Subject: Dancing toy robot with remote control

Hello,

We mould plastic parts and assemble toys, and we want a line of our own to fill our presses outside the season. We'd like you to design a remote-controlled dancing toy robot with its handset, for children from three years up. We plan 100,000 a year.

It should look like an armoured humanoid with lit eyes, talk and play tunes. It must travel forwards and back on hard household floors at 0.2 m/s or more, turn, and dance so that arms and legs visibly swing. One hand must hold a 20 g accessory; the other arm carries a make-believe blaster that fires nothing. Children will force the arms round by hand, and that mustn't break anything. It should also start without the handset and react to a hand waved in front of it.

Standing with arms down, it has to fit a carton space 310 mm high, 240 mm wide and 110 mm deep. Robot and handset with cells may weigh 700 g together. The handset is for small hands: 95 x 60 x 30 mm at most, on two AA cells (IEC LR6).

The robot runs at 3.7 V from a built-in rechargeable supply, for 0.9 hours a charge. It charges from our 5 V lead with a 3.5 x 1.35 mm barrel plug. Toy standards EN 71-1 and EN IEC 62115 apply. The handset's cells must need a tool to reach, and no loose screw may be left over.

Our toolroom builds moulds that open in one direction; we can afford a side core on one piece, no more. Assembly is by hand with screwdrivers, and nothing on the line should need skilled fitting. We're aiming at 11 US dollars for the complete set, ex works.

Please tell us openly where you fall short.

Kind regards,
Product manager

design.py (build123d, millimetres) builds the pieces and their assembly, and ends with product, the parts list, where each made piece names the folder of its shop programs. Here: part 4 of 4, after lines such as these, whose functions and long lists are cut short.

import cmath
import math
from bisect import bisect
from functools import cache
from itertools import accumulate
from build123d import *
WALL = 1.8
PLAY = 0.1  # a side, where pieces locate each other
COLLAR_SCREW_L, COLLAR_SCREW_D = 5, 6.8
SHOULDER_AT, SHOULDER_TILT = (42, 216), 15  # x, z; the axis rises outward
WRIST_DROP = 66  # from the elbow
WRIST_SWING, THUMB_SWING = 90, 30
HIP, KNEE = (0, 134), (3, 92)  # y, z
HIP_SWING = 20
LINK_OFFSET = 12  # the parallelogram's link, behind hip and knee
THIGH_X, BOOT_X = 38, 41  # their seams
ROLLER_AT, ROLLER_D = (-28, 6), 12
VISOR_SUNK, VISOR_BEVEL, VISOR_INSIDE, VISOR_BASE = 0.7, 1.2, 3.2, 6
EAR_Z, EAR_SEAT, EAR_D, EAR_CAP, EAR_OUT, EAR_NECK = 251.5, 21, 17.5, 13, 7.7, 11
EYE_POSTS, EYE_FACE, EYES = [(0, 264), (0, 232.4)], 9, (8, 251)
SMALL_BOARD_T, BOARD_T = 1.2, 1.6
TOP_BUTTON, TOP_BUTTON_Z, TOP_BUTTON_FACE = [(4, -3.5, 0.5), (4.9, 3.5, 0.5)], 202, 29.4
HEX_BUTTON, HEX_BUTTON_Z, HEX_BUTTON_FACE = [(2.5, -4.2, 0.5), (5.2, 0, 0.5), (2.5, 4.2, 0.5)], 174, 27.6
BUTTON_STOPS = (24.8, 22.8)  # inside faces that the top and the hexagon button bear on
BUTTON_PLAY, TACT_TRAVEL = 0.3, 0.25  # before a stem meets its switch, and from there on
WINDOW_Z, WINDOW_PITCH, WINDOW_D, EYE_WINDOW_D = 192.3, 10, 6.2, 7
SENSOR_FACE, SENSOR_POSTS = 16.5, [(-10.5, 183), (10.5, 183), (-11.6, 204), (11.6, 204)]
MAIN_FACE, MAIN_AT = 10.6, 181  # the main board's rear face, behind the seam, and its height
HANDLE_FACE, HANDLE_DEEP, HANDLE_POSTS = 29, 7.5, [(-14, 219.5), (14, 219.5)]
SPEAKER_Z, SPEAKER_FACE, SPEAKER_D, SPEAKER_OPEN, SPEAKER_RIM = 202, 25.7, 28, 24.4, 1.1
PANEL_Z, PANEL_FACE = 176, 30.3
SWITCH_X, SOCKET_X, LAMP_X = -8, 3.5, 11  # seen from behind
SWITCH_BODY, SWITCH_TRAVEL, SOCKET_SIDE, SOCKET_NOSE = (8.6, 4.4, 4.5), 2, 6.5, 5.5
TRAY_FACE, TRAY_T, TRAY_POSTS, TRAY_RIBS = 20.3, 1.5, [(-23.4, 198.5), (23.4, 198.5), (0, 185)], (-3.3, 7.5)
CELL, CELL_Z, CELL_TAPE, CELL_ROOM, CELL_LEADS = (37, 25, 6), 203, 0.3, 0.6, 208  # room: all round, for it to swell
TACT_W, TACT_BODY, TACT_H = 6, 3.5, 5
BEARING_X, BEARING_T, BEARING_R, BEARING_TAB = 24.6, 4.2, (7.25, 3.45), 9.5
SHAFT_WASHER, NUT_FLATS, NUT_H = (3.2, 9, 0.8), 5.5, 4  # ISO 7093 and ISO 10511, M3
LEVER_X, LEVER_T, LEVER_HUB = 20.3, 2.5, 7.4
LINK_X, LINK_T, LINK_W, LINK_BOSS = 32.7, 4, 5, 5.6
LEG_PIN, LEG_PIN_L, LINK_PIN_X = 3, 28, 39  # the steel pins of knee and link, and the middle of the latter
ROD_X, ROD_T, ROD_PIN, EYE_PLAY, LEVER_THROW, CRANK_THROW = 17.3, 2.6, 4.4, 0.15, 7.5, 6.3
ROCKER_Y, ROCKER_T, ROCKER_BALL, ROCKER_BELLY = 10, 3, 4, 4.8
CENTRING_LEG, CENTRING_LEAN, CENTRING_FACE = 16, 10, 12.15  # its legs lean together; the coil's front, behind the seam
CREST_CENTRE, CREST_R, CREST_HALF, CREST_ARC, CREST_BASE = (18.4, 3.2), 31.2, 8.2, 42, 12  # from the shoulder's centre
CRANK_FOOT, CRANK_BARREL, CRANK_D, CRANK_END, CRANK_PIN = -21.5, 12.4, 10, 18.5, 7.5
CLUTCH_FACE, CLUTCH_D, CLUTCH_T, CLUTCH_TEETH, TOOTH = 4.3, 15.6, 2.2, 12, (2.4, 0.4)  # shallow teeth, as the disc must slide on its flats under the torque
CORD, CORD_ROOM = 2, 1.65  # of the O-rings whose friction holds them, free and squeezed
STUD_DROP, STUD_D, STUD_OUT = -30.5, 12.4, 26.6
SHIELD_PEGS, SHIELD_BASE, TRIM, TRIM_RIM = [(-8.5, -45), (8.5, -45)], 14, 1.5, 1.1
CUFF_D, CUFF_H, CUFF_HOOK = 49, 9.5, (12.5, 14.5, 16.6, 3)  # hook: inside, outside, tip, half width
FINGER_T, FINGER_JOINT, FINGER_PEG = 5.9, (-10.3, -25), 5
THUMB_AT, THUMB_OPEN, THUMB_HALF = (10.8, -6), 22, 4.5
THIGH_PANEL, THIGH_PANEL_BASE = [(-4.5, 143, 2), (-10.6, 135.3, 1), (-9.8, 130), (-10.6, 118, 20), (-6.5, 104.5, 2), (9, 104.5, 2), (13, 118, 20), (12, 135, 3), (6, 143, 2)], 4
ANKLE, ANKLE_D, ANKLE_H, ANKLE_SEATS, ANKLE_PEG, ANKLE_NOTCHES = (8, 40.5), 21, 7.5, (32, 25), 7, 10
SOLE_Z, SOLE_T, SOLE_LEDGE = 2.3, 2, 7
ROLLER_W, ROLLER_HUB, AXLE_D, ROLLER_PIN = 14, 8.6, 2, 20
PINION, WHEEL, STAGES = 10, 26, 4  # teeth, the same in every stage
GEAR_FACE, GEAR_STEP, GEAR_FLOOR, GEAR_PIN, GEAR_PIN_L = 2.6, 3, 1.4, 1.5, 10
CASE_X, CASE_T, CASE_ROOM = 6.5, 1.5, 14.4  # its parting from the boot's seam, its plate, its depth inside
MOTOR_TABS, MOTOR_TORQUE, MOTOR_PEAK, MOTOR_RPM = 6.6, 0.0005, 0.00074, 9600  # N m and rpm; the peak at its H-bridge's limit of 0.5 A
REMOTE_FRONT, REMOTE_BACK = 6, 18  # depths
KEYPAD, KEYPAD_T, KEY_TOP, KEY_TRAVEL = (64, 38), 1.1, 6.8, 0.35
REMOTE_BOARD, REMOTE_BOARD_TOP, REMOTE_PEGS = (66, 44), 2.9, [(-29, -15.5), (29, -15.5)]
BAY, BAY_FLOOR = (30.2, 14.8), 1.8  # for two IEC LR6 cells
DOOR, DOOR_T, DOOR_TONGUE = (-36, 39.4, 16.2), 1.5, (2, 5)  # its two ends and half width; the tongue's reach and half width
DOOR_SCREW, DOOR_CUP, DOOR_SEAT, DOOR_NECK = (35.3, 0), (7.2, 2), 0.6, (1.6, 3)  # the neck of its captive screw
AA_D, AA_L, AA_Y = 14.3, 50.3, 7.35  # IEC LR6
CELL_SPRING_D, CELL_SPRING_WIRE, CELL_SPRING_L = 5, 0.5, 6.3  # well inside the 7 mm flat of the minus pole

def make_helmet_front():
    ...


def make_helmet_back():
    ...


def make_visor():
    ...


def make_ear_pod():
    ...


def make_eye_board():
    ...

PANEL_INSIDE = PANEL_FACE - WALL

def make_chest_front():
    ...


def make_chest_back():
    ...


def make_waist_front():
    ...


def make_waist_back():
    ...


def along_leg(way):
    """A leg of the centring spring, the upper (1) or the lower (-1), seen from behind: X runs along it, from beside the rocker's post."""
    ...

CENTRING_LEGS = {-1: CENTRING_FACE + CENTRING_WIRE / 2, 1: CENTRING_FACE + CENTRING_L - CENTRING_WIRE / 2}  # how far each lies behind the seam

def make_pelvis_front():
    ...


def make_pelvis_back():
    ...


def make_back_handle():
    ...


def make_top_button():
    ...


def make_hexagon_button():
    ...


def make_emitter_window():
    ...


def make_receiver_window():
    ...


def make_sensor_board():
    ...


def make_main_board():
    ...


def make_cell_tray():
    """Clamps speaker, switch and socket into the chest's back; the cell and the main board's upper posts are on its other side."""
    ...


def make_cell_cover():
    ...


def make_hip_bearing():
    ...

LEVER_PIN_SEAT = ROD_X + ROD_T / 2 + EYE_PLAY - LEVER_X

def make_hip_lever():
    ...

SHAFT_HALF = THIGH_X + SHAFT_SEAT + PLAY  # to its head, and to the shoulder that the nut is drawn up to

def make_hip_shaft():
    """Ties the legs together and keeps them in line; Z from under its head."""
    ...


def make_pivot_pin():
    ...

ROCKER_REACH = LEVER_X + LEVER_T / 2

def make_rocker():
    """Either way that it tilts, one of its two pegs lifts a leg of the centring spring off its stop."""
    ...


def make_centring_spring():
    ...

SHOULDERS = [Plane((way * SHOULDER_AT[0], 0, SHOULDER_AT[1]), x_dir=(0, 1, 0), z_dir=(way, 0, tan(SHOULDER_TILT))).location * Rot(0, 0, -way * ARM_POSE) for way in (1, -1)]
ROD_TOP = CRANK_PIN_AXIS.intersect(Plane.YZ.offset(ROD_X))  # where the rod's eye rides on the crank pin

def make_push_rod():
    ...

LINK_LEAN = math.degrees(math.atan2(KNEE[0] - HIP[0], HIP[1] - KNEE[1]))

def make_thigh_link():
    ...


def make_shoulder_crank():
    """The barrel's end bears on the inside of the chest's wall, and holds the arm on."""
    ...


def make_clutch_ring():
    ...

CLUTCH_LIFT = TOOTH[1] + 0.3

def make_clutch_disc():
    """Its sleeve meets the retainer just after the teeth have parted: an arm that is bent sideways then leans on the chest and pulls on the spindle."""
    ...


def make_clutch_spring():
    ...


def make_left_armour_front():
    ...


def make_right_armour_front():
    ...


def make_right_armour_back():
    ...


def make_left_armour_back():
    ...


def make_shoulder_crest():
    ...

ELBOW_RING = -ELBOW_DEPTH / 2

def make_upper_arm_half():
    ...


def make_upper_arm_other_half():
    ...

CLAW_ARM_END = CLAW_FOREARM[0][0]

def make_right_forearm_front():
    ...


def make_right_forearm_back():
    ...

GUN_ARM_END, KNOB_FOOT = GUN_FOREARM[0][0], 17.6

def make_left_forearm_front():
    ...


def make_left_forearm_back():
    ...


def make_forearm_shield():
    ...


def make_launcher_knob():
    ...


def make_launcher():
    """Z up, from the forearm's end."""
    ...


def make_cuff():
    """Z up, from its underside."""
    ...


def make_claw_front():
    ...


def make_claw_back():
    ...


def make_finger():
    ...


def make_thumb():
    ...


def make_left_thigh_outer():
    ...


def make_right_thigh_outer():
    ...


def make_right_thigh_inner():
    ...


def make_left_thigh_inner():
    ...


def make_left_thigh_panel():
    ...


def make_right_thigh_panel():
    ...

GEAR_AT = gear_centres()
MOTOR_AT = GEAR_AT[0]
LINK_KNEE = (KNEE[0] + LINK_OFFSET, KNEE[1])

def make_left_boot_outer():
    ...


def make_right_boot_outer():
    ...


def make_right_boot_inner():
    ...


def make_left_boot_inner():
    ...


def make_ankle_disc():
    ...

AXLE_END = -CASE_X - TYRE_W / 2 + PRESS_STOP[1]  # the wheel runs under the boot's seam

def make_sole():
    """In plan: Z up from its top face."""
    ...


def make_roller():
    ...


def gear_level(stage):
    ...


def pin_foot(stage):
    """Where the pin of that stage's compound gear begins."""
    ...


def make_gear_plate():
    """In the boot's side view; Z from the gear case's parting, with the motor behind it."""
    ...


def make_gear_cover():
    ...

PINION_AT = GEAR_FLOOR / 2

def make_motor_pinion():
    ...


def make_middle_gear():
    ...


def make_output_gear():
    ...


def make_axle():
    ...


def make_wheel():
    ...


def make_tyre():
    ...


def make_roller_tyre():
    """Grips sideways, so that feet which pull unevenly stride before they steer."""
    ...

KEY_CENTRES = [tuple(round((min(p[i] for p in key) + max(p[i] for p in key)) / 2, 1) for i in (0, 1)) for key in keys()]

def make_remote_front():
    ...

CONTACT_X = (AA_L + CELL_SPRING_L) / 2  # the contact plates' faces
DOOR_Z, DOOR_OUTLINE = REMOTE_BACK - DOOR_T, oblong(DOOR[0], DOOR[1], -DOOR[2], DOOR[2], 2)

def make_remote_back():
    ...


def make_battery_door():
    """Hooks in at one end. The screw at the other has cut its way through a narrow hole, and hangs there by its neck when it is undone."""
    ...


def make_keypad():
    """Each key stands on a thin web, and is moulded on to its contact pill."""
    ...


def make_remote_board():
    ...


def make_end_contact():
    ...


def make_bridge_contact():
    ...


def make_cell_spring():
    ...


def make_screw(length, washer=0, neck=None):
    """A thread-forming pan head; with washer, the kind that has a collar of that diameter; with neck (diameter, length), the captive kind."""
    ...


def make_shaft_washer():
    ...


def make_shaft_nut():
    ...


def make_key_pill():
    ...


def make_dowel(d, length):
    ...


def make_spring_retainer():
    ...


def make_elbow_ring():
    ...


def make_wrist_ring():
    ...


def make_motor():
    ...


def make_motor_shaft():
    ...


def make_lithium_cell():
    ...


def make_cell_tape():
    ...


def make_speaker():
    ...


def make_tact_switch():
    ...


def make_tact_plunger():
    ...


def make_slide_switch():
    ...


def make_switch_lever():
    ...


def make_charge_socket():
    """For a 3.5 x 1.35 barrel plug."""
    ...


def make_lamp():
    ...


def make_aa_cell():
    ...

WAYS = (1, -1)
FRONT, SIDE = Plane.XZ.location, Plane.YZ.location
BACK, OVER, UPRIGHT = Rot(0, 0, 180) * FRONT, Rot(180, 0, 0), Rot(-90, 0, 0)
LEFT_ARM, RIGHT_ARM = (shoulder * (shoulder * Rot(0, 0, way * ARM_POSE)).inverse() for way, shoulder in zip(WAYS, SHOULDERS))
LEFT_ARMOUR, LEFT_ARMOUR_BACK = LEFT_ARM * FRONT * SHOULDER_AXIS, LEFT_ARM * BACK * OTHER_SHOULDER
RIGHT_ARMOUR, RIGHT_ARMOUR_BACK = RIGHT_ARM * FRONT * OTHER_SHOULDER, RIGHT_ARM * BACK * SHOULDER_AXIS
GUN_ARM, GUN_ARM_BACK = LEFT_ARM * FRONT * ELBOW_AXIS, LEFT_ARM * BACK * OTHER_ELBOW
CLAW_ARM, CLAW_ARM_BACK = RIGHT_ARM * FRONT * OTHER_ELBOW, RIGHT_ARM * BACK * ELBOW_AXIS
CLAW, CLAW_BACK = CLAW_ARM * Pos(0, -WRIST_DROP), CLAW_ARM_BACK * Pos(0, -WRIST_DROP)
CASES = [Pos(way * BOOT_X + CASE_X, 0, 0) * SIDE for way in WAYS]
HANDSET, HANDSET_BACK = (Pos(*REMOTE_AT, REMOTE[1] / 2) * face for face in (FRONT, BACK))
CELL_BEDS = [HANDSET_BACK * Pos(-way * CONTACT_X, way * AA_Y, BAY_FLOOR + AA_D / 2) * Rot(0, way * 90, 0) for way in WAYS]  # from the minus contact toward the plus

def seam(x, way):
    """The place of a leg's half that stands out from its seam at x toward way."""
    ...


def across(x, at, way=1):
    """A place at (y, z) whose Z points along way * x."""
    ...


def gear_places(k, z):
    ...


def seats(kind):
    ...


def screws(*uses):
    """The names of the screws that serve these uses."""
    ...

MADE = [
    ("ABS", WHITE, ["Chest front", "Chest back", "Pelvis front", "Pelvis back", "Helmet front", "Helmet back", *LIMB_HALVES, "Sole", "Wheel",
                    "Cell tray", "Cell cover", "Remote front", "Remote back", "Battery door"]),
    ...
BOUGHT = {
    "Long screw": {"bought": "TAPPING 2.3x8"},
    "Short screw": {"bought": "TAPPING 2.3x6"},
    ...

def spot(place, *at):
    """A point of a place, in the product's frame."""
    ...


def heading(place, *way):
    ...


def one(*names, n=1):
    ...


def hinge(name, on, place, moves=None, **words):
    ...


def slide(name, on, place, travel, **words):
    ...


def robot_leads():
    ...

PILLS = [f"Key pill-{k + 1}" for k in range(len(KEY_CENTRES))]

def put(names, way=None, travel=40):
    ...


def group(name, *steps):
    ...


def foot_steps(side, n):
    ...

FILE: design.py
def leg_steps(side, n, way):
    out, inward = (way, 0, 0), (-way, 0, 0)
    return group(f"{side} leg", put(one(f"{side} thigh inner")), put(one("Hip bearing", n=n), inward, 30), put(one("Hip lever", n=n), inward, 25),
                 put(one("Thigh link", n=n), out, 20), put(one("Pivot pin", n=n + 2), out, 20), put(one(f"{side} thigh outer"), out, 25), put(screws(f"{side} thigh"), out, 35),
                 put([f"Leg pin-{n}", f"Leg pin-{n + 2}"], out, 45), put(one(f"{side} boot inner"), inward, 45), put([f"@{side} foot"], out, 70), put(one(f"{side} boot outer"), out, 45),
                 put(screws(f"{side} boot"), inward, 55), put(one("Ankle disc", n=2 * n - 1), out, 15), put(one("Ankle disc", n=2 * n), inward, 15))


def arm_steps(side, n, front_half, back_half, hand):
    arm, axis = (LEFT_ARM, RIGHT_ARM)[n - 1], heading(SHOULDERS[n - 1])
    inward = [-v for v in axis]
    rear, front, down = heading(arm, 0, 1, 0), heading(arm, 0, -1, 0), heading((GUN_ARM, CLAW_ARM)[n - 1], 0, -1, 0)
    return [
        group(f"{side} clutch", put(one("Shoulder crank", n=n)), *(put(one(name, n=n), axis, 25) for name in ("Clutch ring", "Clutch disc", "Clutch spring", "Spring retainer")),
              put(screws(f"{side} clutch"), axis, 15)),
        group(f"{side} arm", put(one(f"{side} armour front")), put(one(front_half, n=n), rear), put([f"@{side} clutch"], rear), put(one(back_half, n=n), rear),
              put(one(f"{side} armour back"), rear), put(screws(f"{side} armour"), rear), put(one("Shoulder crest", n=n), heading(arm), 25), put(one("Elbow ring", n=n), down, 15),
              put(one(f"{side} forearm front"), front, 50), put(hand, rear, 55), put(one(f"{side} forearm back"), rear, 45), put(screws(f"{side} forearm"), rear, 45),
              put(one("Push rod", n=n), inward, 15), put(screws(f"{side} rod"), inward, 15)),
    ]


def assembly_order():
    """Each lead is soldered to its load and laid in with it; all plugs go in on the main board while the front is still off."""
    rear, front, left, right, claw_rear = (0, 1, 0), (0, -1, 0), (1, 0, 0), (-1, 0, 0), heading(CLAW_BACK)
    door_hinge = HANDSET_BACK * Pos(DOOR[0], 0, REMOTE_BACK)
    return [
        *foot_steps("Left", 1), *foot_steps("Right", 2), leg_steps("Left", 1, 1), leg_steps("Right", 2, -1),
        group("claw", put(one("Claw front")), put(one("Thumb"), claw_rear, 25), *(put(one("Finger", n=n), claw_rear, 25) for n in (1, 2, 3)), put(one("Claw back"), claw_rear, 25),
              put(screws("claw"), claw_rear, 20), *(put(one(name), heading(CLAW, 0, 1, 0), 25) for name in ("Cuff", "Wrist ring"))),
        *arm_steps("Left", 1, "Upper arm half", "Upper arm other half", one("Launcher", "Launcher knob")),
        *arm_steps("Right", 2, "Upper arm other half", "Upper arm half", ["@claw"]),
        group("legs", put(["@Right leg"]), put(one("Hip shaft"), right, 110), put(["@Left leg"], left, 60), put(one("Shaft washer"), left, 20), put(one("Shaft nut"), left, 20),
              put(one("Left thigh panel"), left, 20), put(one("Right thigh panel"), right, 20)),
        group("head", put(one("Helmet front")), put(one("Visor"), rear, 30), put(one("Eye board"), rear, 25), put(screws("eye board"), rear, 25), put(["Ear pod-1", "Ear pod-2"], rear, 20),
              put(one("Helmet back"), rear, 25), put(screws("helmet"), rear, 30)),
        group("sensors", put(one("Sensor board")), *(put(one("Tact switch", "Tact plunger", n=n), front, 10) for n in (1, 2))),
        group("front", put(one("Chest front")), put(one("Waist front"), rear), put(screws("waist front"), rear), put(one("Pelvis front"), front), put(screws("pelvis front"), rear, 25),
              put(one("Top button", "Hexagon button", "Receiver window"), rear), put(["Emitter window-1", "Emitter window-2"], rear), put(["@sensors"], rear), put(screws("sensor board"), rear)),
        group("sprung bridge", put(one("Bridge contact")), put(one("Cell spring"), right, 10)),
        group("sprung end", put(one("End contact", n=2)), put(one("Cell spring", n=2), left, 10)),
        group("handset back", put(one("Remote back")), put(["@sprung bridge"], rear, 25), put(["@sprung end"], rear, 25), put(one("End contact"), rear, 25)),
        group("keys", put(one("Keypad")), put(PILLS, rear, 5)),
        group("handset", put(one("Remote front")), put(["@keys"], rear, 15), put(one("Remote board"), rear, 15), put(["@handset back"], rear, 15), put(screws("handset"), rear, 25),
              put(["AA cell-1", "AA cell-2"], rear, 25),
              {**put(one("Battery door"), heading(door_hinge * Rot(0, -35, 0), 1, 0, 0), 15), "turn": {"at": spot(door_hinge), "axis": heading(door_hinge, 0, -1, 0), "angle": 35}},
              put(one("Door screw"), rear, 15)),
        put(one("Chest back")), put(one("Back handle"), rear, 15), put(screws("handle"), front), put(one("Waist back"), front), put(screws("waist back"), front),
        put(one("Pelvis back"), rear), put(screws("pelvis back"), front, 25), put(one("Speaker", "Charge socket", "Charge lamp"), front), put(one("Power switch", "Power switch lever"), front),
        put(one("Cell tray"), front), put(screws("tray"), front), put(one("Cell tape"), front), put(one("Lithium cell"), front), put(one("Cell cover"), front), put(screws("cell cover"), front),
        put(one("Main board"), front, 25), put(screws("main board"), front, 25), put(one("Centring spring"), front, 25), put(one("Rocker"), front, 25), put(screws("rocker"), front, 25),
        put(["@legs"], front, 90), put(["@Left arm"], front, 60), put(one("Pivot pin"), right, 10), put(["@Right arm"], front, 60), put(one("Pivot pin", n=2), left, 10),
        put(["@head"], front, 55), put(["@front"], front, 60), put(screws("chest", "pelvis"), rear, 50),
        put(one("Forearm shield"), heading(GUN_ARM), 20), put(["@handset"], (1, 0, 0), 40),
    ]


def one_side(side, n, way):
    """The bodies, joints and couplings of an arm and a leg."""
    s, shoulder, case = side.lower(), SHOULDERS[n - 1], CASES[n - 1]
    elbow, link_x = (GUN_ARM, CLAW_ARM)[n - 1] * UPRIGHT, way * (LINK_X + LINK_T / 2)
    hand = one("Launcher", "Launcher knob", "Forearm shield") if way > 0 else one("Cuff")
    shaft = one("Hip shaft", "Shaft washer", "Shaft nut") if way > 0 else []
    train = [(f"{s} {body}", copy) for body, copy in (("rotor", f"Motor pinion-{n}"), ("first gear", f"Middle gear-{n}"), ("second gear", f"Middle gear-{n + 2}"),
                                                      ("third gear", f"Middle gear-{n + 4}"), ("wheel", f"Output gear-{n}"))]
    ratio, mesh_loss = (WHEEL / PINION) ** STAGES, 0.9 ** STAGES
    ball_drift = round(1.02 * ROCKER_Y / ROCKER_REACH, 3)  # in its fork the ball slides inward as it slides back
    disc, ring, swing = *one("Clutch disc", "Clutch ring", n=n), [-HIP_SWING, HIP_SWING]
    return {
        "bodies": {
            f"{s} thigh": [*one(f"{side} thigh outer", f"{side} thigh inner", f"{side} thigh panel"), *one("Hip lever", "Pivot pin", n=n), *screws(f"{side} thigh"), *shaft],
            f"{s} link": one("Thigh link", n=n),
            f"{s} boot": [*one(f"{side} boot outer", f"{side} boot inner"), *one("Sole", "Gear plate", "Gear cover", "Motor", "Leg pin", "Roller pin", n=n), f"Leg pin-{n + 2}",
                          f"Ankle disc-{2 * n - 1}", f"Ankle disc-{2 * n}", *(f"Gear pin-{n + 2 * k}" for k in range(3)), *screws(f"{side} boot", f"{side} case", f"{side} sole")],
            **{body: [copy] for body, copy in train},
            f"{s} rotor": one("Motor shaft", "Motor pinion", n=n),
            f"{s} wheel": one("Axle", "Output gear", "Wheel", "Tyre", n=n),
            f"{s} roller": one("Roller", "Roller tyre", n=n),
            f"{s} rod": one("Push rod", n=n),
            f"{s} crank": [*one("Shoulder crank", "Spring retainer", "Clutch spring", n=n), *screws(f"{side} clutch", f"{side} rod")],
            f"{s} clutch disc": [disc],
            f"{s} arm": [*one(f"{side} armour front", f"{side} armour back"), *one("Upper arm half", "Upper arm other half", "Shoulder crest", n=n), ring, *screws(f"{side} armour")],
            f"{s} forearm": [*one(f"{side} forearm front", f"{side} forearm back"), f"Elbow ring-{n}", *hand, *screws(f"{side} forearm")],
        },
        "joins": [
            [*one(f"{side} thigh panel", f"{side} thigh outer"), "glue"],
            [f"Ankle disc-{2 * n - 1}", f"{side} boot outer-1", "glue"],
            [f"Ankle disc-{2 * n}", f"{side} boot inner-1", "glue"],
            [f"Shoulder crest-{n}", f"{side} armour front-1", "glue"],
            [*one("Motor", "Gear plate", n=n), "snap"],
            *([*one(*pair, n=n), "press"] for pair in (("Motor pinion", "Motor shaft"), ("Output gear", "Axle"), ("Wheel", "Axle"), ("Pivot pin", "Hip lever"))),  # on knurls
            [f"Pivot pin-{n + 2}", f"Hip bearing-{n}", "press"],
            [f"Hip lever-{n}", f"{side} thigh inner-1", "press"],
            *([*one(*pair, n=n), "press"] for pair in (("Tyre", "Wheel"), ("Roller tyre", "Roller"))),  # stretched on
        ],
        "joints": [
            hinge(f"{s} hip", "torso", across(way * BEARING_X, HIP), f"{s} thigh", range=swing, holds_by="load"),  # swung by the tyre's pull, centred by the rocker's spring
            hinge(f"{s} knee", f"{s} thigh", across(way * THIGH_X, KNEE), f"{s} boot"),
            hinge(f"{s} link", "torso", across(link_x, (HIP[0] + LINK_OFFSET, HIP[1]))),
            *(hinge(body, f"{s} boot", case * Pos(*at, gear_level(max(k - 1, 0)))) for k, ((body, _), at) in enumerate(zip(train, GEAR_AT))),
            hinge(f"{s} roller", f"{s} boot", across(way * BOOT_X, ROLLER_AT)),
            hinge(f"{s} rod", f"{s} thigh", across(way * ROD_X, (-LEVER_THROW, HIP[1]))),
            hinge(f"{s} shoulder", "torso", shoulder, f"{s} crank"),
            hinge(f"{s} clutch", f"{s} crank", shoulder * Pos(0, 0, CLUTCH_FACE), f"{s} arm", holds_by=[disc, ring]),
            slide(f"{s} clutch disc", f"{s} crank", shoulder * Pos(0, 0, CLUTCH_FACE), CLUTCH_LIFT - 0.05),
            hinge(f"{s} elbow", f"{s} arm", elbow, f"{s} forearm", holds_by=one("Elbow ring", "Upper arm half", n=n)),
        ],
        "stops": [{"joint": f"{s} hip", "at": end, "between": [f"{side} thigh inner-1", f"Hip bearing-{n}"]} for end in swing],
        "loops": [
            {"between": [f"{s} link", f"{s} boot"], "at": [link_x, *LINK_KNEE], "axis": [1, 0, 0]},
            {"between": [f"{s} thigh", "rocker"], "type": "slot", "at": [way * ROCKER_REACH, ROCKER_Y, HIP[1]], "axis": [1, 0, 0], "along": [-way * ball_drift, 1, 0]},
            {"between": [f"{s} crank", f"{s} rod"], "type": "slot", "at": [way * ROD_X, round(ROD_TOP.Y, 3), round(ROD_TOP.Z, 3)], "axis": [0, 1, 0], "along": heading(shoulder)},
        ],
        "couples": [{"follows": fast[0], "drive": slow[0], "ratio": -WHEEL / PINION, "between": [fast[1], slow[1]]} for fast, slow in zip(train, train[1:])][::-1],
        "followers": [{"joint": f"{s} clutch disc", "between": [disc, ring], "toward": -1}],
        "springs": [
            {"copy": f"Clutch spring-{n}", "from": [f"{s} crank", spot(shoulder, 0, 0, CRANK_END)], "to": [f"{s} clutch disc", spot(shoulder, 0, 0, CLUTCH_FACE + CLUTCH_T)]},
        ],
        # 45.7 to 1: 0.24 m/s and 1.4 N at the tyre, 2 N at the current limit; the tyre slips before the motor stalls
        "drives": [{"joint": f"{s} wheel", "by": one("Motor", "Motor shaft", n=n), "rated": round(MOTOR_TORQUE * ratio * mesh_loss, 3),
                    "peak": round(MOTOR_PEAK * ratio * mesh_loss, 3), "speed": round(6 * MOTOR_RPM / ratio), "brake": False}],
    }


if __name__ == "__main__":
    arm_half, arm_other_half, finger, crest, ear_pod = make_upper_arm_half(), make_upper_arm_other_half(), make_finger(), make_shoulder_crest(), make_ear_pod()
    crank, ring, disc, clutch_spring, retainer = make_shoulder_crank(), make_clutch_ring(), make_clutch_disc(), make_clutch_spring(), make_spring_retainer()
    bearing, hip_lever, rod, link, pivot_pin = make_hip_bearing(), make_hip_lever(), make_push_rod(), make_thigh_link(), make_pivot_pin()
    elbow_ring, cuff_place = make_elbow_ring(), CLAW_ARM * Pos(0, CLAW_ARM_END - CUFF_H - 0.15) * UPRIGHT
    ankle_disc, sole, roller, wheel, tyre, axle = make_ankle_disc(), make_sole(), make_roller(), make_wheel(), make_tyre(), make_axle()
    plate, cover, motor, shaft = make_gear_plate(), make_gear_cover(), make_motor(), make_motor_shaft()
    pinion, middle_gear, output_gear, roller_tyre = make_motor_pinion(), make_middle_gear(), make_output_gear(), make_roller_tyre()
    pill, cell_spring, rocker_post = make_key_pill(), make_cell_spring(), BACK * Pos(0, HIP[1])
    pivots = [*(across(way * (LEVER_X + LEVER_PIN_SEAT), (-LEVER_THROW, HIP[1]), -way) for way in WAYS), *(across(way * (LINK_X - EYE_PLAY), (LINK_OFFSET, HIP[1]), way) for way in WAYS)]
    emitter_window, tact, plunger, aa_cell, end_contact = make_emitter_window(), make_tact_switch(), make_tact_plunger(), make_aa_cell(), make_end_contact()
    long_screw, short_screw, collar_screw = make_screw(8), make_screw(6), make_screw(COLLAR_SCREW_L, COLLAR_SCREW_D)
    gear_pin, roller_pin, leg_pin = make_dowel(GEAR_PIN, GEAR_PIN_L), make_dowel(AXLE_D, ROLLER_PIN), make_dowel(LEG_PIN, LEG_PIN_L)
    tape_z, switch = TRAY_FACE - TRAY_T - CELL_TAPE, BACK * Pos(SWITCH_X, PANEL_Z, PANEL_INSIDE - SWITCH_BODY[2])

    assembly = Compound(children=[
        BACK * make_chest_back(),  # Chest back-1
        FRONT * make_chest_front(),  # Chest front-1
        BACK * make_waist_back(),  # Waist back-1
        FRONT * make_waist_front(),  # Waist front-1
        BACK * make_pelvis_back(),  # Pelvis back-1
        FRONT * make_pelvis_front(),  # Pelvis front-1
        BACK * Pos(0, 0, HANDLE_FACE) * make_back_handle(),  # Back handle-1
        BACK * make_helmet_back(),  # Helmet back-1
        FRONT * make_helmet_front(),  # Helmet front-1
        FRONT * Pos(0, 0, VISOR_BASE) * make_visor(),  # Visor-1
        FRONT * Pos(0, 0, EYE_FACE - SMALL_BOARD_T) * make_eye_board(),  # Eye board-1
        *[face * Pos(EAR_SEAT, EAR_Z) * ear_pod for face in (FRONT, BACK)],  # Ear pod
        FRONT * Pos(0, TOP_BUTTON_Z, BUTTON_STOPS[0]) * make_top_button(),  # Top button-1
        FRONT * Pos(0, HEX_BUTTON_Z, BUTTON_STOPS[1]) * make_hexagon_button(),  # Hexagon button-1
        *[FRONT * Pos(way * WINDOW_PITCH, WINDOW_Z, SENSOR_FACE) * emitter_window for way in WAYS],  # Emitter window
        FRONT * Pos(0, WINDOW_Z, SENSOR_FACE) * make_receiver_window(),  # Receiver window-1
        FRONT * Pos(0, 0, SENSOR_FACE - BOARD_T) * make_sensor_board(),  # Sensor board-1
        *[FRONT * Pos(0, z, SENSOR_FACE) * tact for z in (TOP_BUTTON_Z, HEX_BUTTON_Z)],  # Tact switch
        *[FRONT * Pos(0, z, SENSOR_FACE) * plunger for z in (TOP_BUTTON_Z, HEX_BUTTON_Z)],  # Tact plunger
        FRONT * Pos(0, MAIN_AT, -MAIN_FACE) * make_main_board(),  # Main board-1
        BACK * Pos(0, 0, TRAY_FACE) * make_cell_tray(),  # Cell tray-1
        BACK * Pos(0, CELL_Z, tape_z) * make_cell_tape(),  # Cell tape-1
        BACK * Pos(0, CELL_Z, tape_z - CELL[2]) * make_lithium_cell(),  # Lithium cell-1
        FRONT * Pos(0, 0, TRAY_T - TRAY_FACE) * make_cell_cover(),  # Cell cover-1
        BACK * Pos(0, SPEAKER_Z, SPEAKER_FACE) * make_speaker(),  # Speaker-1
        switch * make_slide_switch(),  # Power switch-1
        switch * make_switch_lever(),  # Power switch lever-1
        BACK * Pos(SOCKET_X, PANEL_Z, TRAY_FACE) * make_charge_socket(),  # Charge socket-1
        BACK * Pos(LAMP_X, PANEL_Z, PANEL_INSIDE - 3) * make_lamp(),  # Charge lamp-1
        rocker_post * Pos(0, 0, ROCKER_Y) * make_rocker(),  # Rocker-1
        rocker_post * make_centring_spring(),  # Centring spring-1
        *[across(way * ROD_X - ROD_T / 2, (-LEVER_THROW, HIP[1])) * rod for way in WAYS],  # Push rod

        *[shoulder * crank for shoulder in SHOULDERS],  # Shoulder crank
        *[shoulder * ring for shoulder in SHOULDERS],  # Clutch ring
        *[shoulder * disc for shoulder in SHOULDERS],  # Clutch disc
        *[shoulder * Pos(0, 0, CLUTCH_FACE + CLUTCH_T) * clutch_spring for shoulder in SHOULDERS],  # Clutch spring
        *[shoulder * Pos(0, 0, CRANK_END) * retainer for shoulder in SHOULDERS],  # Spring retainer
        LEFT_ARMOUR * make_left_armour_front(),  # Left armour front-1
        LEFT_ARMOUR_BACK * make_left_armour_back(),  # Left armour back-1
        RIGHT_ARMOUR * make_right_armour_front(),  # Right armour front-1
        RIGHT_ARMOUR_BACK * make_right_armour_back(),  # Right armour back-1
        *[arm * Rot(0, 0, turn) * Pos(SHOULDER_AT[0], 0, SHOULDER_AT[1] + CREST_BASE) * crest for arm, turn in ((LEFT_ARM, 0), (RIGHT_ARM, 180))],  # Shoulder crest
        *[place * arm_half for place in (LEFT_ARMOUR, RIGHT_ARMOUR_BACK)],  # Upper arm half
        *[place * arm_other_half for place in (LEFT_ARMOUR_BACK, RIGHT_ARMOUR)],  # Upper arm other half
        *[elbow * Pos(0, ELBOW_RING) * UPRIGHT * elbow_ring for elbow in (GUN_ARM, CLAW_ARM)],  # Elbow ring
        GUN_ARM * make_left_forearm_front(),  # Left forearm front-1
        GUN_ARM_BACK * make_left_forearm_back(),  # Left forearm back-1
        GUN_ARM * Pos(0, 0, SHIELD_BASE) * make_forearm_shield(),  # Forearm shield-1
        GUN_ARM * Pos(-KNOB_FOOT, STUD_DROP) * Rot(0, -90, 0) * make_launcher_knob(),  # Launcher knob-1
        GUN_ARM * Pos(0, GUN_ARM_END) * UPRIGHT * make_launcher(),  # Launcher-1
        CLAW_ARM * make_right_forearm_front(),  # Right forearm front-1
        CLAW_ARM_BACK * make_right_forearm_back(),  # Right forearm back-1
        cuff_place * make_cuff(),  # Cuff-1
        cuff_place * Pos(0, 0, WALL + CORD / 2 + PLAY) * make_wrist_ring(),  # Wrist ring-1
        CLAW * make_claw_front(),  # Claw front-1
        CLAW_BACK * make_claw_back(),  # Claw back-1
        *[CLAW * Pos(0, 0, (0.5 - k) * FINGER_T) * finger for k in range(3)],  # Finger
        CLAW * Pos(*THUMB_AT, -THUMB_HALF) * Rot(0, 0, THUMB_OPEN) * make_thumb(),  # Thumb-1

        *[across(way * BEARING_X, HIP, way) * bearing for way in WAYS],  # Hip bearing
        *[across(way * LEVER_X, HIP, way) * hip_lever for way in WAYS],  # Hip lever
        across(-SHAFT_HALF, HIP, -1) * make_hip_shaft(),  # Hip shaft-1
        across(SHAFT_HALF, HIP) * make_shaft_washer(),  # Shaft washer-1
        across(SHAFT_HALF + SHAFT_WASHER[2], HIP) * make_shaft_nut(),  # Shaft nut-1
        *[place * pivot_pin for place in pivots],  # Pivot pin
        *[across(way * LINK_X, (HIP[0] + LINK_OFFSET, HIP[1]), way) * Rot(0, 0, 90 - way * (90 - LINK_LEAN)) * link for way in WAYS],  # Thigh link
        seam(THIGH_X, 1) * make_left_thigh_outer(),  # Left thigh outer-1
        seam(THIGH_X, -1) * make_left_thigh_inner(),  # Left thigh inner-1
        seam(THIGH_X + THIGH_PANEL_BASE, 1) * make_left_thigh_panel(),  # Left thigh panel-1
        seam(-THIGH_X, -1) * make_right_thigh_outer(),  # Right thigh outer-1
        seam(-THIGH_X, 1) * make_right_thigh_inner(),  # Right thigh inner-1
        seam(-THIGH_X - THIGH_PANEL_BASE, -1) * make_right_thigh_panel(),  # Right thigh panel-1
        *[across(way * x - LEG_PIN_L / 2, at) * leg_pin for x, at in ((THIGH_X, KNEE), (LINK_PIN_X, LINK_KNEE)) for way in WAYS],  # Leg pin
        seam(BOOT_X, 1) * make_left_boot_outer(),  # Left boot outer-1
        seam(BOOT_X, -1) * make_left_boot_inner(),  # Left boot inner-1
        seam(-BOOT_X, -1) * make_right_boot_outer(),  # Right boot outer-1
        seam(-BOOT_X, 1) * make_right_boot_inner(),  # Right boot inner-1
        *[across(way * (BOOT_X + out * seat), ANKLE, way * out) * ankle_disc for way in WAYS for out, seat in zip(WAYS, ANKLE_SEATS)],  # Ankle disc
        *[Pos(way * BOOT_X, 0, SOLE_Z + SOLE_T) * sole for way in WAYS],  # Sole
        *[across(way * BOOT_X, ROLLER_AT) * roller for way in WAYS],  # Roller
        *[across(way * BOOT_X, ROLLER_AT) * roller_tyre for way in WAYS],  # Roller tyre
        *[across(way * BOOT_X - ROLLER_PIN / 2, ROLLER_AT) * roller_pin for way in WAYS],  # Roller pin
        *[case * plate for case in CASES],  # Gear plate
        *[case * cover for case in CASES],  # Gear cover
        *[case * Pos(*MOTOR_AT, -CASE_T) * motor for case in CASES],  # Motor
        *[place * shaft for place in gear_places(0, -CASE_T)],  # Motor shaft
        *[place * pinion for place in gear_places(0, PINION_AT)],  # Motor pinion
        *[place * middle_gear for k in range(3) for place in gear_places(k + 1, gear_level(k))],  # Middle gear
        *[place * output_gear for place in gear_places(4, gear_level(3))],  # Output gear
        *[place * gear_pin for k in range(3) for place in gear_places(k + 1, pin_foot(k))],  # Gear pin
        *[place * axle for place in gear_places(4, AXLE_END)],  # Axle
        *[place * wheel for place in gear_places(4, -CASE_X)],  # Wheel
        *[place * tyre for place in gear_places(4, -CASE_X)],  # Tyre

        HANDSET * make_remote_front(),  # Remote front-1
        HANDSET_BACK * make_remote_back(),  # Remote back-1
        HANDSET * Pos(0, 0, REMOTE_BOARD_TOP) * make_keypad(),  # Keypad-1
        *[HANDSET * Pos(*at, REMOTE_BOARD_TOP + KEY_TRAVEL) * pill for at in KEY_CENTRES],  # Key pill
        HANDSET * Pos(0, 0, REMOTE_BOARD_TOP - SMALL_BOARD_T) * make_remote_board(),  # Remote board-1
        *[HANDSET_BACK * Pos(CONTACT_X, way * AA_Y, BAY_FLOOR) * Rot(0, 0, 180) * SIDE * end_contact for way in WAYS],  # End contact
        HANDSET_BACK * Pos(-CONTACT_X, 0, BAY_FLOOR) * SIDE * make_bridge_contact(),  # Bridge contact-1
        *[place * cell_spring for place in CELL_BEDS],  # Cell spring
        *[place * Pos(0, 0, CELL_SPRING_L) * aa_cell for place in CELL_BEDS],  # AA cell
        HANDSET_BACK * Pos(0, 0, DOOR_Z) * make_battery_door(),  # Battery door-1
        HANDSET_BACK * Pos(*DOOR_SCREW, DOOR_Z - DOOR_SEAT) * make_screw(8, 0, DOOR_NECK),  # Door screw-1

        *[seat * long_screw for seat in seats("Long screw")],  # Long screw
        *[seat * short_screw for seat in seats("Short screw")],  # Short screw
        *[seat * collar_screw for seat in seats("Collar screw")],  # Collar screw
    ])

    left, right = one_side("Left", 1, 1), one_side("Right", 2, -1)
    buttons = [("top button", "Top button-1", TOP_BUTTON_Z), ("hexagon button", "Hexagon button-1", HEX_BUTTON_Z)]
    product = {
        "name": "Remote-controlled dancing toy robot",
        "yearly": 100000,
        "pieces": {**{name: {"folder": name.lower().replace(" ", "_"), "material": material, "finish": finish, **({"flexible": True} if name == "Centring spring" else {})}
                      for material, finish, names in MADE for name in names}, **BOUGHT},
        "bodies": {
            "torso": ["Chest back-1"], "rocker": ["Rocker-1"], **left["bodies"], **right["bodies"],
            "claw": [*one("Claw front", "Claw back", "Wrist ring"), "Finger-1", "Finger-2", "Finger-3", *screws("claw")], "thumb": ["Thumb-1"], "power switch": ["Power switch lever-1"],
            **{name: [copy] for name, copy, _ in buttons}, **{f"{name} plunger": [f"Tact plunger-{n}"] for n, (name, *_) in enumerate(buttons, 1)},
        },
        "joins": left["joins"] + right["joins"] + [
            ["Forearm shield-1", "Left forearm front-1", "glue"], ["Cell tape-1", "Cell tray-1", "glue"], ["Lithium cell-1", "Cell tape-1", "glue"],
            ["Charge lamp-1", "Chest back-1", "glue"], ["Bridge contact-1", "Remote back-1", "glue"],
            ["Tact switch-1", "Sensor board-1", "solder"], ["Tact switch-2", "Sensor board-1", "solder"],
            ["Cell spring-1", "Bridge contact-1", "solder"], ["Cell spring-2", "End contact-2", "solder"], *([pill, "Keypad-1", "overmould"] for pill in PILLS),
        ],
        "joints": left["joints"] + right["joints"] + [
            hinge("rocker", "torso", BACK * Pos(0, HIP[1], ROCKER_Y)),
            hinge("wrist", "right forearm", CLAW * Pos(0, WRIST_DROP + CLAW_ARM_END) * UPRIGHT, "claw", range=[-WRIST_SWING, WRIST_SWING], holds_by=["Wrist ring-1", "Cuff-1"]),
            hinge("thumb", "claw", CLAW * Pos(*THUMB_AT), range=[-THUMB_SWING, 0], holds_by=["Thumb-1", "Claw front-1"]),
            slide("power switch", "torso", switch * Pos(0, 0, SWITCH_BODY[2]) * Rot(0, 90, 0), SWITCH_TRAVEL, holds_by=["Power switch lever-1", "Power switch-1"]),
            *(slide(name + part, "torso", BACK * Pos(0, z, -SENSOR_FACE - TACT_H), play + TACT_TRAVEL) for name, _, z in buttons for part, play in (("", BUTTON_PLAY), (" plunger", 0))),
        ],
        "stops": left["stops"] + right["stops"] + [
            *({"joint": "wrist", "at": end, "between": ["Claw front-1", "Right forearm back-1"]} for end in (-WRIST_SWING, WRIST_SWING)),
            *({"joint": "thumb", "at": end, "between": ["Thumb-1", "Claw front-1"]} for end in (-THUMB_SWING, 0)),
        ],
        **{key: left[key] + right[key] for key in ("loops", "couples", "drives")},
        # The centring spring is light, so that the tyres' pull strides the legs before the tyres slip; on the floor the feet's gear drag helps it to hold a posed arm
        "springs": left["springs"] + right["springs"] + [
            {"copy": "Centring spring-1", "window": True,
             **{end: [body, spot(rocker_post * along_leg(way), CENTRING_LEG, 0, CENTRING_LEGS[way])] for end, body, way in (("from", "torso", -1), ("to", "rocker", 1))}}],
        "followers": left["followers"] + right["followers"] + [
            {"joint": f"{name} plunger", "between": [f"Tact plunger-{n}", copy], "toward": -1} for n, (name, copy, _) in enumerate(buttons, 1)],
        "rolls": {"along": [0, -1, 0], "wheels": [["left wheel", "Tyre-1"], ["right wheel", "Tyre-2"], ["left roller", "Roller tyre-1"], ["right roller", "Roller tyre-2"]]},
        "tools": [{"on": "Claw front-1", "at": spot(CLAW, 2, -22, 0), "payload_kg": 0.02}],
        # Rails: 3.7 V, 1.4 A at most, from the lithium cell, whose own board guards it, passes a 1.1 A resettable fuse and a transistor that the power
        # switch turns on. It feeds the two H-bridges (a twin lead to each foot's motor, 0.35 A running, held to 0.5 A at a start or stall), the amplifier
        # (speaker lead) and the eyes (neck lead). 3 V, 60 mA from a regulator, feeds controller, sound memory, radio and the sensor board (ribbon).
        # 5 V, 0.25 A from the charge socket passes a fuse, a reverse diode and a cut-off at 6 V to a charger that reads the cell's thermistor; it lights
        # the lamp and turns the robot off. The handset runs on 3 V from two AA cells, through a plug, a fuse and a reverse guard; its stop key halts
        # both motors by radio. Plugs are drawn only as their leads' ends
        "cables": robot_leads(),
        "order": assembly_order(),
        "show": [
            {"light": True, "seconds": 0.3},
            {"move": {"left hip": -18, "roll": 25}, "seconds": 0.6},
            {"move": {"left hip": 18, "roll": 60}, "seconds": 0.8},
            {"move": {"left hip": -18, "roll": 95}, "seconds": 0.8},
            {"move": {"left hip": 0, "roll": 120}, "seconds": 0.5},
            {"move": {"left clutch": -60, "right clutch": 60, "left elbow": 45, "right elbow": -45, "wrist": 80, "thumb": -28}, "seconds": 1.2},
            {"move": {"left hip": 18, "roll": 60}, "seconds": 0.8},
            {"move": {"left hip": 0, "roll": 0, "left clutch": 0, "right clutch": 0, "left elbow": 0, "right elbow": 0, "wrist": 0, "thumb": 0}, "seconds": 1.2},
        ],
        "beside": one("Remote front", "Remote back"),
        "spec": {"grams": 580, "volts": 3.7, "run_hours": 0.9},
    }
